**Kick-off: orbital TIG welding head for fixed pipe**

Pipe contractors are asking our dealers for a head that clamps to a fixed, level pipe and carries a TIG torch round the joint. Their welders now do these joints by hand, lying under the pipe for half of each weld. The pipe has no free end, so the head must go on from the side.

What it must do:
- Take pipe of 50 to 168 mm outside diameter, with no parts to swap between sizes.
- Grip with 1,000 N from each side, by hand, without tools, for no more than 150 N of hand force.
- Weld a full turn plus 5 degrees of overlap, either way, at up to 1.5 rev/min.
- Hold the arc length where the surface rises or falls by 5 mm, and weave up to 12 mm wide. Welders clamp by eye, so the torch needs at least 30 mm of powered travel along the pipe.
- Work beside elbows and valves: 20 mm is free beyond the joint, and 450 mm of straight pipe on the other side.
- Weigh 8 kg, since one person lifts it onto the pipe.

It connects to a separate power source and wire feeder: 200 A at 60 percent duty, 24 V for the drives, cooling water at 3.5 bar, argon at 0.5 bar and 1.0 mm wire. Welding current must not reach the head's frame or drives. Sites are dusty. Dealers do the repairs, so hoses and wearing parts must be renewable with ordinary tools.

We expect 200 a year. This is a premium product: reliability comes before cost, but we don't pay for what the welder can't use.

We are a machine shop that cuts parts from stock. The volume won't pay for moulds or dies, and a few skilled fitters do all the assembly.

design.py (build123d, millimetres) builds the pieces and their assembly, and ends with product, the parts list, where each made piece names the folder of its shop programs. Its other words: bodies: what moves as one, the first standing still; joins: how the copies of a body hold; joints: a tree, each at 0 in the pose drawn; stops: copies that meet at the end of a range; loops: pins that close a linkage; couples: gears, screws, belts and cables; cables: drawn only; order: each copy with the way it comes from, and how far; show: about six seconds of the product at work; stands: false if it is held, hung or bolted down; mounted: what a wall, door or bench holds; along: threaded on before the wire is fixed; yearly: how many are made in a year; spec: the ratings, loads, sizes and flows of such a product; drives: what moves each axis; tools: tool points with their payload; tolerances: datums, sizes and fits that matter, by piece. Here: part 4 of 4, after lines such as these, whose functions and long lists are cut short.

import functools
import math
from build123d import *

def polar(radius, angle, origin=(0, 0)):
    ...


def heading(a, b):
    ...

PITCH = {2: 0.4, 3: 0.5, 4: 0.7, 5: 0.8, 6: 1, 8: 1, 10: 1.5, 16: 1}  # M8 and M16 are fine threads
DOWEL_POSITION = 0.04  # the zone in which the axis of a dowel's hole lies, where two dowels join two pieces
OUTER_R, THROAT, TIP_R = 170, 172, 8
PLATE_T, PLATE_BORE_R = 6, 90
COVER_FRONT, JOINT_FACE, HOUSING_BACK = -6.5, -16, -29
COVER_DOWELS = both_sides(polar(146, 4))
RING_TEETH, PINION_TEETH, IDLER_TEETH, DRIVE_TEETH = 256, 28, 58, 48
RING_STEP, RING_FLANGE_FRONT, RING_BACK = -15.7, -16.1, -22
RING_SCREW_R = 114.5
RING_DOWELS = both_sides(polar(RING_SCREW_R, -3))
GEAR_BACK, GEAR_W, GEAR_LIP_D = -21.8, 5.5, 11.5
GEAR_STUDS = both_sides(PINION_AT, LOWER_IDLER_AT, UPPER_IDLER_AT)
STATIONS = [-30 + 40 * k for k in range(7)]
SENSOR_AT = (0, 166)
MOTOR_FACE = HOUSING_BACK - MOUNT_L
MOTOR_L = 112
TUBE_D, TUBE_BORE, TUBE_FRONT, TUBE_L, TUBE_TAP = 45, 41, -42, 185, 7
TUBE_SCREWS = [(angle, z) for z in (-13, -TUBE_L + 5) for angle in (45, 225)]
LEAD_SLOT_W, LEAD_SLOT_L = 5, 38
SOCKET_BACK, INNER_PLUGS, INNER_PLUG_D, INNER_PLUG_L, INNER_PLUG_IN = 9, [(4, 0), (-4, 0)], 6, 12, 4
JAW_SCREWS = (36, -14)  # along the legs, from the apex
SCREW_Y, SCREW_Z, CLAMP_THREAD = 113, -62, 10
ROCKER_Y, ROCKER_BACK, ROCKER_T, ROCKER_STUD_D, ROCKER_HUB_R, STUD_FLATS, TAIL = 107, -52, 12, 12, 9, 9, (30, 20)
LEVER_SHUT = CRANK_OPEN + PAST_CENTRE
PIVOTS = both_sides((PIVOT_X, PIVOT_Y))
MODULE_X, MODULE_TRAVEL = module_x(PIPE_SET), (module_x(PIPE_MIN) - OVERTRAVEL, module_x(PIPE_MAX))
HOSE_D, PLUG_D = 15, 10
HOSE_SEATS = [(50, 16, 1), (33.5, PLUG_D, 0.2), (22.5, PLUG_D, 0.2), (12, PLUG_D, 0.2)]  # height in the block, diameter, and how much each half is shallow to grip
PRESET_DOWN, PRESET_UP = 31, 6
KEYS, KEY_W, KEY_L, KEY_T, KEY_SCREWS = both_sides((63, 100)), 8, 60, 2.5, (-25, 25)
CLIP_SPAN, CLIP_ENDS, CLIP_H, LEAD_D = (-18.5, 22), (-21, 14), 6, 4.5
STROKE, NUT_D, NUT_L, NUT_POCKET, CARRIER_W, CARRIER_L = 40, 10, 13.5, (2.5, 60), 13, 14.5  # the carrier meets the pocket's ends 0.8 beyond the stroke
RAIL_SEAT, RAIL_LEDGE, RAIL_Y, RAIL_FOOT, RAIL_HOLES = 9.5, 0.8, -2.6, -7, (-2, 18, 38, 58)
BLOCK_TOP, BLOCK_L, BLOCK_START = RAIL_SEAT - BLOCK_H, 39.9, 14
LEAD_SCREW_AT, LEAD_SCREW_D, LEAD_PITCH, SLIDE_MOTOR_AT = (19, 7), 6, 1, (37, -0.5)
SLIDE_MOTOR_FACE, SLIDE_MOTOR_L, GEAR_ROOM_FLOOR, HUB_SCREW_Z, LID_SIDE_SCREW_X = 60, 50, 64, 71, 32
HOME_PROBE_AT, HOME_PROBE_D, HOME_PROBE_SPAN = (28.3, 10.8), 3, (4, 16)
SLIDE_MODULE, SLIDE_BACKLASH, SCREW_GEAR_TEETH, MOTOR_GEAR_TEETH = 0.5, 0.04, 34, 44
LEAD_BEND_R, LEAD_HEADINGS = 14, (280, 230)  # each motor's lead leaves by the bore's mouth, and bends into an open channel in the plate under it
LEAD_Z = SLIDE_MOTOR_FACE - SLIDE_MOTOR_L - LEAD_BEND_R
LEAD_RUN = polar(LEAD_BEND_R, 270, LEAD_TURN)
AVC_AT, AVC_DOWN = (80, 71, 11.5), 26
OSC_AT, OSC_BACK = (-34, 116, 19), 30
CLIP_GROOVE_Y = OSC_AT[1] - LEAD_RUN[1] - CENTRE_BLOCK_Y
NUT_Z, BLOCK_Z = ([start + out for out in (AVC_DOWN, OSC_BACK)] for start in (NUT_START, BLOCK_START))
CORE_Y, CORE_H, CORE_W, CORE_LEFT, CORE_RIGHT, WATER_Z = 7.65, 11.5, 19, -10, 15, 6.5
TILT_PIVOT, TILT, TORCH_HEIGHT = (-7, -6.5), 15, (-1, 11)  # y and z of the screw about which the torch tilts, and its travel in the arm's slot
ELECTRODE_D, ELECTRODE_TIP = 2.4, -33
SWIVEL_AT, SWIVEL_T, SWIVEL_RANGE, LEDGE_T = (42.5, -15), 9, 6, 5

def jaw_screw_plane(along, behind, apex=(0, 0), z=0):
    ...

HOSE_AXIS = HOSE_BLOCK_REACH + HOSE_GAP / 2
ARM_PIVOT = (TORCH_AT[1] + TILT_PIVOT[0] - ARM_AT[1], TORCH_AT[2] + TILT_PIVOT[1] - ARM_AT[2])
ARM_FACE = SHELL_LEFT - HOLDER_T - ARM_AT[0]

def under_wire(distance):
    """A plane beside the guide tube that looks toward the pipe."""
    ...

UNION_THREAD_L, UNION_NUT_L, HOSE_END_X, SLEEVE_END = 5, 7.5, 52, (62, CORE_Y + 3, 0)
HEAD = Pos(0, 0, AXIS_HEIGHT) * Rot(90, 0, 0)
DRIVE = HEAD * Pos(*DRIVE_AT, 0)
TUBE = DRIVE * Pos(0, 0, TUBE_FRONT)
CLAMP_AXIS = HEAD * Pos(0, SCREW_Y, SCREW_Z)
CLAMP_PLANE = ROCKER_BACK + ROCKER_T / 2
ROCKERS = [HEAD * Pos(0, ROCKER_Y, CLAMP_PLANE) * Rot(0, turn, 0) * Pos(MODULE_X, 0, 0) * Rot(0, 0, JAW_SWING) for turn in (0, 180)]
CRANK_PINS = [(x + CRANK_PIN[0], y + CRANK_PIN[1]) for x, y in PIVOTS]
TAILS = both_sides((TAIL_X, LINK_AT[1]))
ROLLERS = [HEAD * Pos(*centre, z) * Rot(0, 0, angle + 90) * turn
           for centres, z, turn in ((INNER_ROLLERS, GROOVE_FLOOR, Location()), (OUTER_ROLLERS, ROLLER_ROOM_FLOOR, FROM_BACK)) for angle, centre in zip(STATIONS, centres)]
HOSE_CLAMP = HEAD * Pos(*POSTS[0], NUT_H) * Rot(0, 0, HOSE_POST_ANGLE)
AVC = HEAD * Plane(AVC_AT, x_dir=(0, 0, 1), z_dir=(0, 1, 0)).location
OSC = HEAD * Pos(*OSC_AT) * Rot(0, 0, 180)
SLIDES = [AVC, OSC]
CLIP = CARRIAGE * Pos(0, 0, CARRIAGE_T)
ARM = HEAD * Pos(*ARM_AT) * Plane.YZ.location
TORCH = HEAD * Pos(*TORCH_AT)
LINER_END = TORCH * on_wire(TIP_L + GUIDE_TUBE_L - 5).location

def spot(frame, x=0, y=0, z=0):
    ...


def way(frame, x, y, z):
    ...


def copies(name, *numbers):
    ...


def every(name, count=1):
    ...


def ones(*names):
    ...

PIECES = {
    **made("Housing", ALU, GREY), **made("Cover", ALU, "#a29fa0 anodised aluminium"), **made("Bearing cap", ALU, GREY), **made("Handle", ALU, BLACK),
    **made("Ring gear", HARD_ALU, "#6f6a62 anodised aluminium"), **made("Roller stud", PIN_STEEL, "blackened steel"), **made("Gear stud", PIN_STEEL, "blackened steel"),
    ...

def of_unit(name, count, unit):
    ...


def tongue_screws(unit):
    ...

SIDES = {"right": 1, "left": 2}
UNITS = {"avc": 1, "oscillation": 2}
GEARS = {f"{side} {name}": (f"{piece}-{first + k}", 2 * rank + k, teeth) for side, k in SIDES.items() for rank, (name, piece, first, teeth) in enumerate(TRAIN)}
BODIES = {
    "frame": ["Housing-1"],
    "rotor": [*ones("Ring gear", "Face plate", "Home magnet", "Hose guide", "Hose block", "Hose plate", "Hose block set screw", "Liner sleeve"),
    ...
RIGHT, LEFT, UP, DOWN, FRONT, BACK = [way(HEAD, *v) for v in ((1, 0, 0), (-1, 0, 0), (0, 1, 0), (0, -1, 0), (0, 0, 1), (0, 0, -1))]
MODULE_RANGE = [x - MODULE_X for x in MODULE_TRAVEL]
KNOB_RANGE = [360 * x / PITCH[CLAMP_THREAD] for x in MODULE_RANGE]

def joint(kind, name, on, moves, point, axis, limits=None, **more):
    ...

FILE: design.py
JOINTS = [
    joint("hinge", "orbit", "frame", "rotor", spot(HEAD, z=RING_BACK), FRONT, [-370, 370]),
    *[joint("hinge", name, "frame", name, spot(HEAD, *GEAR_STUDS[stud - 1], GEAR_BACK + GEAR_W / 2), FRONT) for name, (_, stud, _) in GEARS.items()],
    joint("hinge", "drive gear", "frame", "drive gear", spot(DRIVE, z=GEAR_BACK + GEAR_W / 2), FRONT),
    *[joint("hinge", f"roller {k}", "frame", f"roller {k}", spot(place, z=2.5), FRONT) for k, place in enumerate(ROLLERS, 1)],
    joint("slide", "preset", "rotor", "bridge", spot(HEAD, *KEYS[0], 1), UP, [-PRESET_DOWN, PRESET_UP], holds_by=["Toe clamp-1", "Bridge-1"]),
    joint("slide", "avc", "bridge", "avc carriage", spot(AVC, RAIL_SEAT / 2, RAIL_Y, BLOCK_Z[0]), UP, [-AVC_DOWN, STROKE - AVC_DOWN]),
    joint("slide", "oscillation", "avc carriage", "oscillation carriage", spot(OSC, RAIL_SEAT / 2, RAIL_Y, BLOCK_Z[1]), FRONT, [-OSC_BACK, STROKE - OSC_BACK]),
    *[joint("hinge", f"{name} {part}", on, f"{name} {part}", spot(unit, *centre, GEAR_ROOM_FLOOR - 2), way(unit, 0, 0, 1))
      for name, on, unit in (("avc", "bridge", AVC), ("oscillation", "avc carriage", OSC)) for part, centre in (("screw", LEAD_SCREW_AT), ("motor", SLIDE_MOTOR_AT))],
    joint("turn-slide", "torch tilt", "oscillation carriage", "torch", spot(ARM, *ARM_PIVOT, ARM_FACE), UP, {"slide": list(TORCH_HEIGHT), "turn": [-TILT, TILT]},
          about=RIGHT, holds_by=["Tilt washer-1", "Torch arm-1"]),
    joint("hinge", "wire angle", "torch", "wire guide", spot(TORCH, *SWIVEL_AT), FRONT, [-SWIVEL_RANGE, SWIVEL_RANGE], holds_by=["Swivel screw-1", "Wire swivel-1"]),
    joint("hinge", "lever", "frame", "lever", spot(HEAD, *PIVOTS[1], CLAMP_PLANE), FRONT, [0, LEVER_SHUT], holds_by=["Wave washer-2", "Lever-1"]),
    joint("hinge", "link bar", "lever", "link bar", spot(HEAD, *CRANK_PINS[1], CLAMP_PLANE), FRONT),
    joint("hinge", "idle arm", "frame", "idle arm", spot(HEAD, *PIVOTS[0], CLAMP_PLANE), FRONT),
    # The knob also turns with the lever open; for pipe over 140 the drop in the link bar's fingers then opens the jaws less far
    joint("hinge", "clamp knob", "frame", "clamp screw", spot(CLAMP_AXIS), LEFT, KNOB_RANGE, after={"lever": LEVER_SHUT}),
    *[entry for (side, k), outward in zip(SIDES.items(), (RIGHT, LEFT)) for entry in (
        joint("slide", f"{side} module", "frame", f"{side} module", spot(CLAMP_AXIS, outward[0] * MODULE_X), outward, MODULE_RANGE),
        joint("hinge", f"{side} jaw", f"{side} module", f"{side} jaw", spot(ROCKERS[k - 1]), FRONT),
        joint("hinge", f"{side} tail roller", f"{side} jaw", f"{side} tail roller", spot(HEAD, *TAILS[k - 1], CLAMP_PLANE), FRONT))],
]

COUPLES = [
    *[entry for side in SIDES for entry in (
        {"follows": f"{side} pinion", "drive": "orbit", "ratio": -RING_TEETH / PINION_TEETH, "between": [GEARS[f"{side} pinion"][0], "Ring gear-1"]},
        {"follows": f"{side} lower idler", "drive": f"{side} pinion", "ratio": -PINION_TEETH / IDLER_TEETH,
         "between": [GEARS[f"{side} lower idler"][0], GEARS[f"{side} pinion"][0]]},
        {"follows": f"{side} upper idler", "drive": f"{side} lower idler", "ratio": -1, "between": [GEARS[f"{side} upper idler"][0], GEARS[f"{side} lower idler"][0]]})],
    {"follows": "drive gear", "drive": "right upper idler", "ratio": -IDLER_TEETH / DRIVE_TEETH, "between": ["Drive gear-1", GEARS["right upper idler"][0]]},
    *[{"follows": f"roller {k}", "drive": "orbit", "between": [f"Roller outer ring-{k}", "Ring gear-1"], "friction": True} for k in range(1, len(ROLLERS) + 1)],
    *[entry for name, k in UNITS.items() for entry in (
        {"follows": f"{name} screw", "drive": name, "ratio": -360 / LEAD_PITCH, "between": [f"Lead screw-{k}", f"Lead nut-{k}"], "unit": True},
        {"follows": f"{name} motor", "drive": f"{name} screw", "ratio": -SCREW_GEAR_TEETH / MOTOR_GEAR_TEETH, "between": [f"Motor gear-{k}", f"Screw gear-{k}"]})],
    {"follows": "right module", "drive": "clamp knob", "ratio": PITCH[CLAMP_THREAD] / 360, "between": ["Right module-1", "Clamp screw-1"]},
    {"follows": "left module", "drive": "clamp knob", "ratio": PITCH[CLAMP_THREAD] / 360, "between": ["Left module-1", "Clamp screw-1"], "left": True},
]


def pairs(first, second, how):
    """Joins copy to copy, or each of the first to the one second."""
    return [[a, b, how] for a, b in zip(first, second if isinstance(second, list) else [second] * len(first))]


# All screws but those that the welder loosens to set torch, wire and hoses go in with medium threadlocker, which is not listed as a join
JOINS = [
    *pairs(every("Gear stud", 6) + every("Cover dowel", 2), "Housing-1", "press"),
    *pairs(of_unit("Roller stud", 7, 1), "Housing-1", "glue"), *pairs(of_unit("Roller stud", 7, 2), "Cover-1", "glue"),
    *pairs(every("Roller inner ring", 14), every("Roller stud", 14), "press"),
    *[[f"Gear bearing outer ring-{stud}", gear, "press"] for gear, stud, _ in GEARS.values()], *pairs(every("Gear clip", 6), every("Gear stud", 6), "snap"),
    *pairs(every("Drive bearing inner ring", 2), "Drive gear-1", "press"), *pairs(every("Inner plug", 2), "Socket-1", "press"),
    *pairs(every("Pivot stud", 2) + ["Stop pin-1"], "Clamp frame-1", "press"), *pairs(every("Pivot bush", 2), ones("Idle arm", "Lever"), "press"),
    *pairs(every("Toggle pin", 4), ones("Idle arm", "Lever") + every("Rocker", 2), "press"),
    *pairs(every("Pin bush", 4), ones("Link bar", "Link bar") + every("Tail roller", 2), "press"),
    *pairs(every("Ring dowel", 2) + every("Slot pin", 2) + every("Toe pin", 2), "Face plate-1", "press"), ["Home magnet-1", "Face plate-1", "glue"],
    *pairs(every("Knob stud", 2), "Face plate-1", "glue"),  # screwed in with strong threadlocker
    *[entry for piece, holder, how in (("Screw bearing inner ring", "Lead screw", "press"), ("Floating bearing inner ring", "Lead screw", "press"),
                                       ("Screw clip", "Lead screw", "snap"), ("Lead nut", "Nut carrier", "glue"), ("Slide magnet", "Nut carrier", "glue"),
                                       ("Home probe", "Slide housing", "glue")) for entry in pairs(every(piece, 2), every(holder, 2), how)],
    *pairs(every("Nipple", 2) + ones("Gas nipple", "Water plug"), "Torch core-1", "solder"),  # silver brazed with a flame
    *pairs(ones("Torch core", "Outlet block"), "Torch shell-1", "glue"),  # potted in epoxy, which leaves the nipples' ends bare
    ["Gas hose end-1", "Gas nipple-1", "crimp"], ["Hose sleeve-1", "Outlet block-1", "press"],  # the gas hose by its lock wire, twisted shut with pliers
    ["Electrode-1", "Collet-1", "clamp"],
]


def put(names, side=FRONT, travel=40, **more):
    return {"put": [names] if isinstance(names, str) else names, "from": side, "travel": travel, **more}


def first(*names):
    return {"put": list(names)}


def bearing(name, number):
    return [f"{name} inner ring-{number}", f"{name} outer ring-{number}"]


def slide_steps(k):
    unit = SLIDES[k - 1]
    top, foot, open_side, fins, side = [way(unit, *v) for v in ((0, 0, 1), (0, 0, -1), (-1, 0, 0), (1, 0, 0), (0, 1, 0))]
    return [first(f"Slide housing-{k}"), put(f"Home probe-{k}", foot, 20),
            {"group": f"carrier {k}", "steps": [first(f"Nut carrier-{k}"), put(f"Slide magnet-{k}", fins, 5)]}, put(f"@carrier {k}", open_side),
            {"group": f"ball screw {k}", "steps": [first(f"Lead screw-{k}", f"Lead nut-{k}"), put(bearing("Floating bearing", k), top, 20)]},
            put(f"@ball screw {k}", top, 85), put(bearing("Screw bearing", k), foot, 10), put(f"Screw clip-{k}", side, 20),
            put([f"Slide motor-{k}", f"Slide motor shaft-{k}"], foot, 80), put(of_unit("Slide motor screw", 2, k), top, 25),
            put(f"Screw gear-{k}", top, 20), put(f"Screw gear set screw-{k}", side, 15), put(f"Motor gear-{k}", top, 20), put(f"Motor gear set screw-{k}", fins, 15),
            put([f"Slide rail-{k}", f"Slide block-{k}"], open_side, 15),
            put(f"Slide rail screw-{3 * k - 2}", open_side, 20, aside={f"Slide block-{k}": [(BLOCK_START + STROKE - BLOCK_Z[k - 1]) * v for v in top]}),
            put(of_unit("Slide rail screw", 3, k)[1:], open_side, 20, aside={f"Slide block-{k}": [(BLOCK_Z[k - 1] - BLOCK_START) * v for v in foot]}),
            put(f"Slide lid-{k}", top, 15), put(f"Lid top screw-{k}", fins, 12), put(f"Lid side screw-{k}", side, 12),
            put("Rear foot-1" if k == 1 else "End strip-1", top, 10), put(of_unit("Strip screw", 4, k), top, 12)]


def rocker_steps(k):
    faces = [way(ROCKERS[k - 1] * jaw_screw_plane(along, 0).location, 0, 0, 1) for along in JAW_SCREWS]
    return [first(f"Rocker-{k}"), {"group": f"tail roller {k}", "steps": [first(f"Tail roller-{k}"), put(f"Pin bush-{k + 2}", FRONT, 10)]},
            put(f"@tail roller {k}", UP, 20), put(f"Toggle pin-{k + 2}", way(ROCKERS[k - 1], 0, 0, 1), 15), put(f"Jaw-{k}", way(ROCKERS[k - 1], -1, 0, 0), 30),
            *[put(screw, side, 30) for screw, side in zip(of_unit("Jaw screw", 2, k), faces)]]


def roller_steps(row, side):
    """Row 1 stands in the housing, row 2 in the cover."""
    numbers = range(len(STATIONS) * (row - 1) + 1, len(STATIONS) * row + 1)
    return [step for k in numbers for step in ({"group": f"roller {k}", "steps": [first(f"Roller stud-{k}"), put(bearing("Roller", k), side, 10)]},
                                               put(f"@roller {k}", side, 15))]


OUTWARD, ALONG_WIRE = way(HOSE_CLAMP, 1, 0, 0), way(LINER_END, 0, 0, 1)
AGAINST_WIRE = [-v for v in ALONG_WIRE]
ORDER = [
    first("Housing-1"), put(every("Gear stud", 6) + every("Cover dowel", 2)), *roller_steps(1, FRONT), put("Ring gear-1"),
    put("Tie plate-1", BACK, 10), put(every("Pillar", 4), BACK, 15), put(every("Pillar screw", 4)),
    *[step for name, (gear, stud, _) in GEARS.items()
      for step in ({"group": name, "steps": [first(gear), put(bearing("Gear bearing", stud), FRONT, 10)]}, put(f"@{name}"))],
    put(every("Gear clip", 6), UP, 9),
    {"group": "drive gear", "steps": [first("Drive gear-1"), put(bearing("Drive bearing", 1), BACK, 25), put(bearing("Drive bearing", 2), FRONT, 10)]},
    put("@drive gear"), {"group": "cover", "steps": [first("Cover-1"), *roller_steps(2, BACK)]}, put("@cover"), put(every("Cover screw", 8)),
    put("Bearing cap-1"), put(every("Cap screw", 2)),
    put("Handle-1", UP, 10), put(every("Handle screw", 2), UP, 50),
    put("Home sensor-1", BACK), put("Sensor nut-1", BACK, 15),
    {"group": "motor", "steps": [first("Orbit motor-1", "Orbit motor shaft-1"), put("Drive pin-1", UP, 20), put("Motor mount-1", FRONT, 30),
                                 put(every("Motor screw", 4)), put("Coupling-1")]},
    put("@motor", BACK, 20), put(every("Mount screw", 4), BACK, 160),
    put("Motor tube-1", BACK, 150),
    {"group": "tube end", "steps": [first("Tube cap-1"), put("Socket-1", BACK, 20), put(every("Inner plug", 2), FRONT, 10)]}, put("@tube end", BACK, 25),
    *[put(f"Tube screw-{k}", way(HEAD, *polar(1, angle), 0), 12) for k, (angle, _) in enumerate(TUBE_SCREWS, 1)],
    {"group": "clamp", "steps": [
        first("Clamp frame-1"), put(["Stop pin-1", *every("Pivot stud", 2)], FRONT, 15),
        {"group": "spindle", "steps": [first("Clamp screw-1"), put("Right module-1", RIGHT, 50), put("Left module-1", LEFT, 100)]}, put("@spindle", FRONT, 25),
        put("Middle plate-1", FRONT, 25), put(every("Middle plate screw", 2), BACK, 15), put("Clamp knob-1", LEFT, 20), put("Knob set screw-1", BACK, 12),
        {"group": "toggle", "steps": [
            first("Link bar-1"), put(every("Pin bush", 2), FRONT, 10),
            *[step for crank, k in (("Idle arm", 1), ("Lever", 2))
              for step in ({"group": crank, "steps": [first(f"{crank}-1"), put(f"Pivot bush-{k}", FRONT, 15)]}, put(f"@{crank}", UP, 25))],
            put(every("Toggle pin", 2), FRONT, 15),
            *[step for (side, k), outward in zip(SIDES.items(), (RIGHT, LEFT))
              for step in ({"group": f"{side} jaw", "steps": rocker_steps(k)}, put(f"@{side} jaw", outward, 90))]]},
        put("@toggle", FRONT, 25), put(every("Wave washer", 2), FRONT, 12)]},
    put("@clamp", BACK, 200), put(every("Frame screw", 4), BACK),
    {"group": "face", "steps": [first("Face plate-1"), put("Home magnet-1", BACK, 10), put(every("Ring dowel", 2), BACK, 15),
                                put(every("Slot pin", 2) + every("Toe pin", 2), FRONT, 15), put("Hose guide-1", FRONT, 10),
                                put(every("Hose guide screw", 2), BACK, 20), put(every("Key", 2), FRONT, 10), put(every("Key screw", 4), FRONT, 15),
                                put(every("Knob stud", 2), FRONT, 10), put(every("Post", 4), FRONT, 10), put(every("Post screw", 4), BACK, 20)]},
    put("@face", FRONT, 15), put(every("Ring screw", 6), FRONT, 15),
    {"group": "slides", "steps": [
        first("Bridge-1"), put(["Centre rail-1", "Centre block-1"], FRONT, 10), put(copies("Centre rail screw", 1, 4), FRONT, 15),
        put("Centre rail screw-2", FRONT, 15, aside={"Centre block-1": [10 * v for v in UP]}),
        put("Centre rail screw-3", FRONT, 15, aside={"Centre block-1": [15 * v for v in DOWN]}),
        {"group": "carriage", "steps": [
            first("Carriage plate-1"),
            {"group": "avc unit", "steps": [*slide_steps(1), put("End plate-1", DOWN, 10), put(every("End plate screw", 4), DOWN, 20)]},
            put("@avc unit", FRONT, 20), put(tongue_screws(1), BACK, 12),
            {"group": "oscillator", "steps": [*slide_steps(2), put("Torch arm-1", RIGHT, 10), put(tongue_screws(2), RIGHT, 15)]},
            put("@oscillator", FRONT, 10), put(every("Oscillator screw", 4), BACK, 15)]},
        put("@carriage", FRONT, 20), put(every("Centre block screw", 4), FRONT, 15), put(every("Foot screw", 4), FRONT, 70),
        put("Lead clip-1", FRONT, 10), put(every("Clip screw", 2), FRONT, 15),
        {"group": "torch", "steps": [
            first("Torch holder-1"),
            {"group": "torch body", "steps": [
                {"group": "core", "steps": [first("Torch core-1"), put([*every("Nipple", 2), "Gas nipple-1"], RIGHT, 10), put("Water plug-1", FRONT, 5)]},
                first("@core"), put("Torch shell-1", LEFT, 35), put("Outlet block-1", RIGHT, 40),
                put("Gas hose end-1", RIGHT, 10), put(ones("Water hose end", "Power cable end"), RIGHT, 20), put("Hose sleeve-1", RIGHT, 25)]},
            put("@torch body", UP, 20), put(every("Shell screw", 2), DOWN, 20), put("Insulator-1", DOWN, 15), put("Collet body-1", DOWN, 20),
            put("Collet-1", UP, 40), put("Electrode-1", UP, 55),
            {"group": "back cap", "steps": [first("Back cap-1"), put("Cap O-ring-1", DOWN, 10)]}, put("@back cap", UP, 15), put("Nozzle-1", DOWN, 30),
            put("Wire bracket-1", DOWN, 10), put(every("Bracket screw", 2), DOWN, 12), put("Wire swivel-1", FRONT, 15), put("Swivel screw-1", FRONT, 20),
            {"group": "wire guide", "steps": [first("Guide clamp-1"), put("Guide tube-1", ALONG_WIRE, 20),
                                              put("Tube set screw-1", way(TORCH * under_wire(0).location, 0, 0, 1), 10),
                                              put("Wire tip-1", AGAINST_WIRE, 10), put(ones("Liner nut", "Liner boot"), ALONG_WIRE, 10)]},
            put("@wire guide", FRONT, 20), put(every("Guide clamp screw", 2), FRONT, 12)]},
        put("@torch", RIGHT, 15), put("Tilt washer-1", LEFT, 10), put("Tilt screw-1", LEFT, 15)]},
    put("@slides", FRONT, 120), put(every("Toe clamp", 2), FRONT, 25), put(every("Preset knob", 2), FRONT, 15),
    put("Hose block-1", FRONT, 110), put("Hose block set screw-1", OUTWARD, 20), put(["Liner sleeve-1", *every("Lead plug", 2)], OUTWARD, 15),
    put("Hose plate-1", OUTWARD, 15), put(every("Hose plate screw", 2), OUTWARD, 20),
    put(every("Disc nut", 4), FRONT, 15), put(every("Disc", 4), FRONT, 12), put(every("Dome nut", 4), FRONT, 12),
]


def via(body, frame, point, direction=None):
    return [body, spot(frame, *point), *([way(frame, *direction)] if direction else [])]


def into_clamp(seat, reach):
    return via("rotor", HOSE_CLAMP, (HOSE_AXIS, reach, HOSE_SEATS[seat][0]), (0, -1, 0))


def slide_lead(body, k, *reaches):
    """From the motor's back into the channel under the unit, and so far along it."""
    return [via(body, SLIDES[k], (*SLIDE_MOTOR_AT, LEAD_Z + LEAD_BEND_R), (0, 0, -1)),
            *[via(body, SLIDES[k], (*polar(reach, LEAD_HEADINGS[k], SLIDE_MOTOR_AT), LEAD_Z), (*polar(1, LEAD_HEADINGS[k]), 0)) for reach in reaches]]


def probe_lead(body, unit):
    """From the home probe to the plug on the motor's encoder."""
    toward = heading(HOME_PROBE_AT, SLIDE_MOTOR_AT)
    low, end = (polar(reach, toward, HOME_PROBE_AT) for reach in (4.5, 9))
    return [via(body, unit, (*HOME_PROBE_AT, HOME_PROBE_SPAN[0]), (0, 0, -1)), via(body, unit, (*low, -2), (*polar(1, toward), 0)),
            via(body, unit, (*end, LEAD_Z + LEAD_BEND_R), (0, 0, 1))]


def service_loop():
    """The orbit lead makes one turn in the tube, so that the cap comes out far enough to reach its plugs."""
    radius, start, end = 11, MOTOR_FACE - MOTOR_L - TUBE_FRONT, SOCKET_BACK - INNER_PLUG_IN + INNER_PLUG_L - TUBE_L
    centre = (INNER_PLUGS[0][0] - radius, 0)
    return [via("frame", TUBE, (*polar(radius, angle, centre), start + part * (end - start)), (*polar(swing, angle + 90), -1))
            for angle, part, swing in ((0, 0, 0), (45, 0.33, 1.5), (135, 0.46, 8), (225, 0.54, 8), (315, 0.67, 1.5), (360, 1, 0))]


CLAMP_NEWTONS = 1000  # on each jaw, from about 100 N at the lever's end
SLIDE_NEWTONS, HOSE_MOUTH, IN_TUBE = 60, HOSE_END_X - 2, -TUBE_BORE / 2 + 2

# Supply rails, drivers and the stop button are in the power source's cabinet; the stop cuts the arc and the 24 V of all three motors.
#   welding current, to 200 A at 60 %: water-cooled cable in the cream sleeve, with the water and gas hoses -> union nut -> brazed nipple -> core
#     -> collet -> electrode; the return is clamped to the pipe, and the torch arm insulates torch and wire guide from the head
#   24 V, orbit driver, limited so that the gearhead gives 1.4 N m and the ring gets 6 N m after losses, or 7.5 N m if there were none: socket in the tube's cap -> plug -> orbit lead (2 x 0.25 mm2) -> orbit motor
#   24 V, AVC and oscillation drivers, limited to 0.2 A each, which gives 100 N: plugs in the hose clamp -> slide leads (2 x 0.25 mm2) -> slide motors
#   5 V, 0.15 A, counter inputs: four cores of each of these leads -> the three encoders
#   5 V, 5 mA, slide home inputs: a seventh core of each slide lead -> plug on the encoder -> probe lead (3 x 0.03 mm2) -> home probe
#   24 V, 10 mA, orbit home input: socket -> plug -> sensor lead (3 x 0.14 mm2) -> home sensor
# Hoses, liner and leads end at the hose clamp; the set that winds round the posts from there belongs to the power source
CABLES = [
    {"d": HOSE_D, "finish": "#e9dcc0 fabric", "through": [
        via("torch", TORCH, (SLEEVE_END[0] - 1, *SLEEVE_END[1:]), (1, 0.25, 0)), via("bridge", HEAD, (121, 127, 75), (1, 0, -0.7)),
        into_clamp(0, 22), into_clamp(0, -22)]},
    {"d": 6, "finish": "#4c4c50 rubber", "through": [
        via("wire guide", LINER_END, (0, 0, 7), (0, 0, 1)), via("wire guide", LINER_END, (0, 0, 27), (0, 0, 1)),
        via("rotor", HEAD, (143, 106, 49), (1, -0.1, -1)), into_clamp(1, 27), into_clamp(1, -22)]},
    {"d": LEAD_D, "finish": "black rubber", "through": [
        *slide_lead("bridge", 0, LEAD_BEND_R, 18), via("bridge", HEAD, (48, 82, 53), (0, 1, -0.1)), via("bridge", HEAD, (54, 132, 38), (0.1, 1, -0.2)),
        via("bridge", HEAD, (80, 157, 36), (1, 0, 0)), via("bridge", HEAD, (120, 137, 30), (0.7, -0.7, 0)), into_clamp(2, 27)]},
    {"d": LEAD_D, "finish": "black rubber", "through": [
        *slide_lead("avc carriage", 1, LEAD_BEND_R), *[via("avc carriage", OSC, (x, LEAD_RUN[1], LEAD_Z), (-1, 0, 0)) for x in (LEAD_RUN[0], -2)],
        *[via("avc carriage", CLIP, (x, CLIP_GROOVE_Y, LEAD_D / 2 - 0.2), (1, 0, 0)) for x in (-13, CLIP_SPAN[1] + 1)], via("bridge", HEAD, (84, 172, 29), (1, 0, 0)),
        via("bridge", HEAD, (134, 150, 21), (0.7, -0.7, 0)), into_clamp(3, 27)]},
    *[{"d": 1.5, "finish": "black rubber", "through": probe_lead(body, unit)} for body, unit in (("bridge", AVC), ("avc carriage", OSC))],
    {"d": 3, "finish": "black rubber", "through": service_loop()},
    {"d": 3, "finish": "black rubber", "through": [
        *[via("frame", HEAD, (*SENSOR_AT, z), (0, 0, -1)) for z in (COVER_FRONT - 30.5, MOTOR_FACE + 2)],
        *[via("frame", TUBE, (0, IN_TUBE, z), (0, 0, -1)) for z in (-LEAD_SLOT_L - 3, MOTOR_FACE - MOTOR_L - TUBE_FRONT + 4)],
        via("frame", TUBE, (*INNER_PLUGS[1], SOCKET_BACK - INNER_PLUG_IN + INNER_PLUG_L - TUBE_L), (0, 0, -1))]},
]


def dowelled(on_joint, dowels, inward):
    """A joint face and the two dowel holes in it locate the piece; inward is the way from that face into the metal."""
    holes = [[*dowel, on_joint[2] + 2 * inward] for dowel in dowels]
    return {"datums": [list(on_joint), *holes], "features": [{"at": hole, "position": DOWEL_POSITION} for hole in holes]}


ON_HORN, ON_RING = (OUTER_R - 1, 0, JOINT_FACE), (RING_SCREW_R, 0, -PLATE_T)
TOLERANCES = {"Housing": dowelled(ON_HORN, COVER_DOWELS, -1), "Cover": dowelled(ON_HORN, COVER_DOWELS, 1),
              "Ring gear": dowelled(ON_RING, RING_DOWELS, -1), "Face plate": dowelled(ON_RING, RING_DOWELS, 1)}

product = {
    "name": "Orbital pipe welding head",
    "yearly": 200,
    "pieces": PIECES,
    "bodies": BODIES,
    "joins": JOINS,
    "joints": JOINTS,
    "couples": COUPLES,
    "loops": [{"between": ["link bar", "idle arm"], "at": spot(HEAD, *CRANK_PINS[0], CLAMP_PLANE), "axis": FRONT},
              *[{"type": "slot", "between": ["link bar", f"{side} tail roller"], "at": spot(HEAD, *TAILS[k - 1], CLAMP_PLANE), "axis": FRONT, "along": RIGHT}
                for side, k in SIDES.items()]],
    "stops": [{"joint": "lever", "at": LEVER_SHUT, "between": ["Lever-1", "Pillar-2"]}, {"joint": "lever", "at": 0, "between": ["Lever-1", "Stop pin-1"]},
              {"joint": "preset", "at": -PRESET_DOWN, "between": ["Bridge-1", "Slot pin-1"]},
              {"joint": "preset", "at": PRESET_UP, "between": ["Bridge-1", "Slot pin-2"]}],
    "drives": [{"joint": "orbit", "by": ["Orbit motor-1", "Orbit motor shaft-1"], "rated": 6, "peak": 6, "speed": 10.8, "brake": False},
               {"joint": "avc", "by": ["Slide motor-1", "Slide motor shaft-1"], "rated": SLIDE_NEWTONS, "peak": 100, "speed": 15, "brake": False},
               {"joint": "oscillation", "by": ["Slide motor-2", "Slide motor shaft-2"], "rated": SLIDE_NEWTONS, "peak": 100, "speed": 25, "brake": False}],
    "tools": [{"on": "Electrode-1", "at": spot(TORCH, 0, ELECTRODE_TIP), "payload_kg": 0.5}],  # the pull of hoses and wire, an estimate
    "tolerances": TOLERANCES,
    "cables": CABLES,
    "order": ORDER,
    "show": [{"move": {"lever": LEVER_SHUT}, "seconds": 0.8}, {"move": {"avc": 10, "oscillation": -15}, "seconds": 0.6}, {"move": {"avc": 0.5}, "seconds": 0.5},
             *[{"move": {"orbit": 45 * k, "oscillation": -15 + 6 * (-1) ** k, "avc": 0.5 + k % 3 * 0.5}, "seconds": 0.45, "steady": True} for k in range(1, 9)],
             {"move": {"avc": 12}, "seconds": 0.4}, {"move": {"orbit": 0, "oscillation": 0}, "seconds": 1.2}, {"move": {"lever": 0, "avc": 0}, "seconds": 0.7}],
    "stands": False,
    "mounted": ["Housing-1"],
    "spec": {"grams": 8000, "volts": 24,
             "work": [{"drive": "lever", "by": "hand", "out": "right jaw", "travel": 10, "newtons": CLAMP_NEWTONS * ROCKER_Y}],
             "loads": [{"on": f"Jaw-{k}", "newtons": CLAMP_NEWTONS, "way": outward} for k, outward in ((1, RIGHT), (2, LEFT))],
             "flows": [{"of": "argon", "bar": 0.5, "in": spot(TORCH, HOSE_MOUTH, CORE_Y), "out": spot(TORCH, 3.5, -25), "bore": 1},
                       {"of": "water", "bar": 3.5, "in": spot(TORCH, HOSE_MOUTH, CORE_Y, -WATER_Z), "out": spot(TORCH, HOSE_MOUTH, CORE_Y, WATER_Z), "bore": 2}]},
}
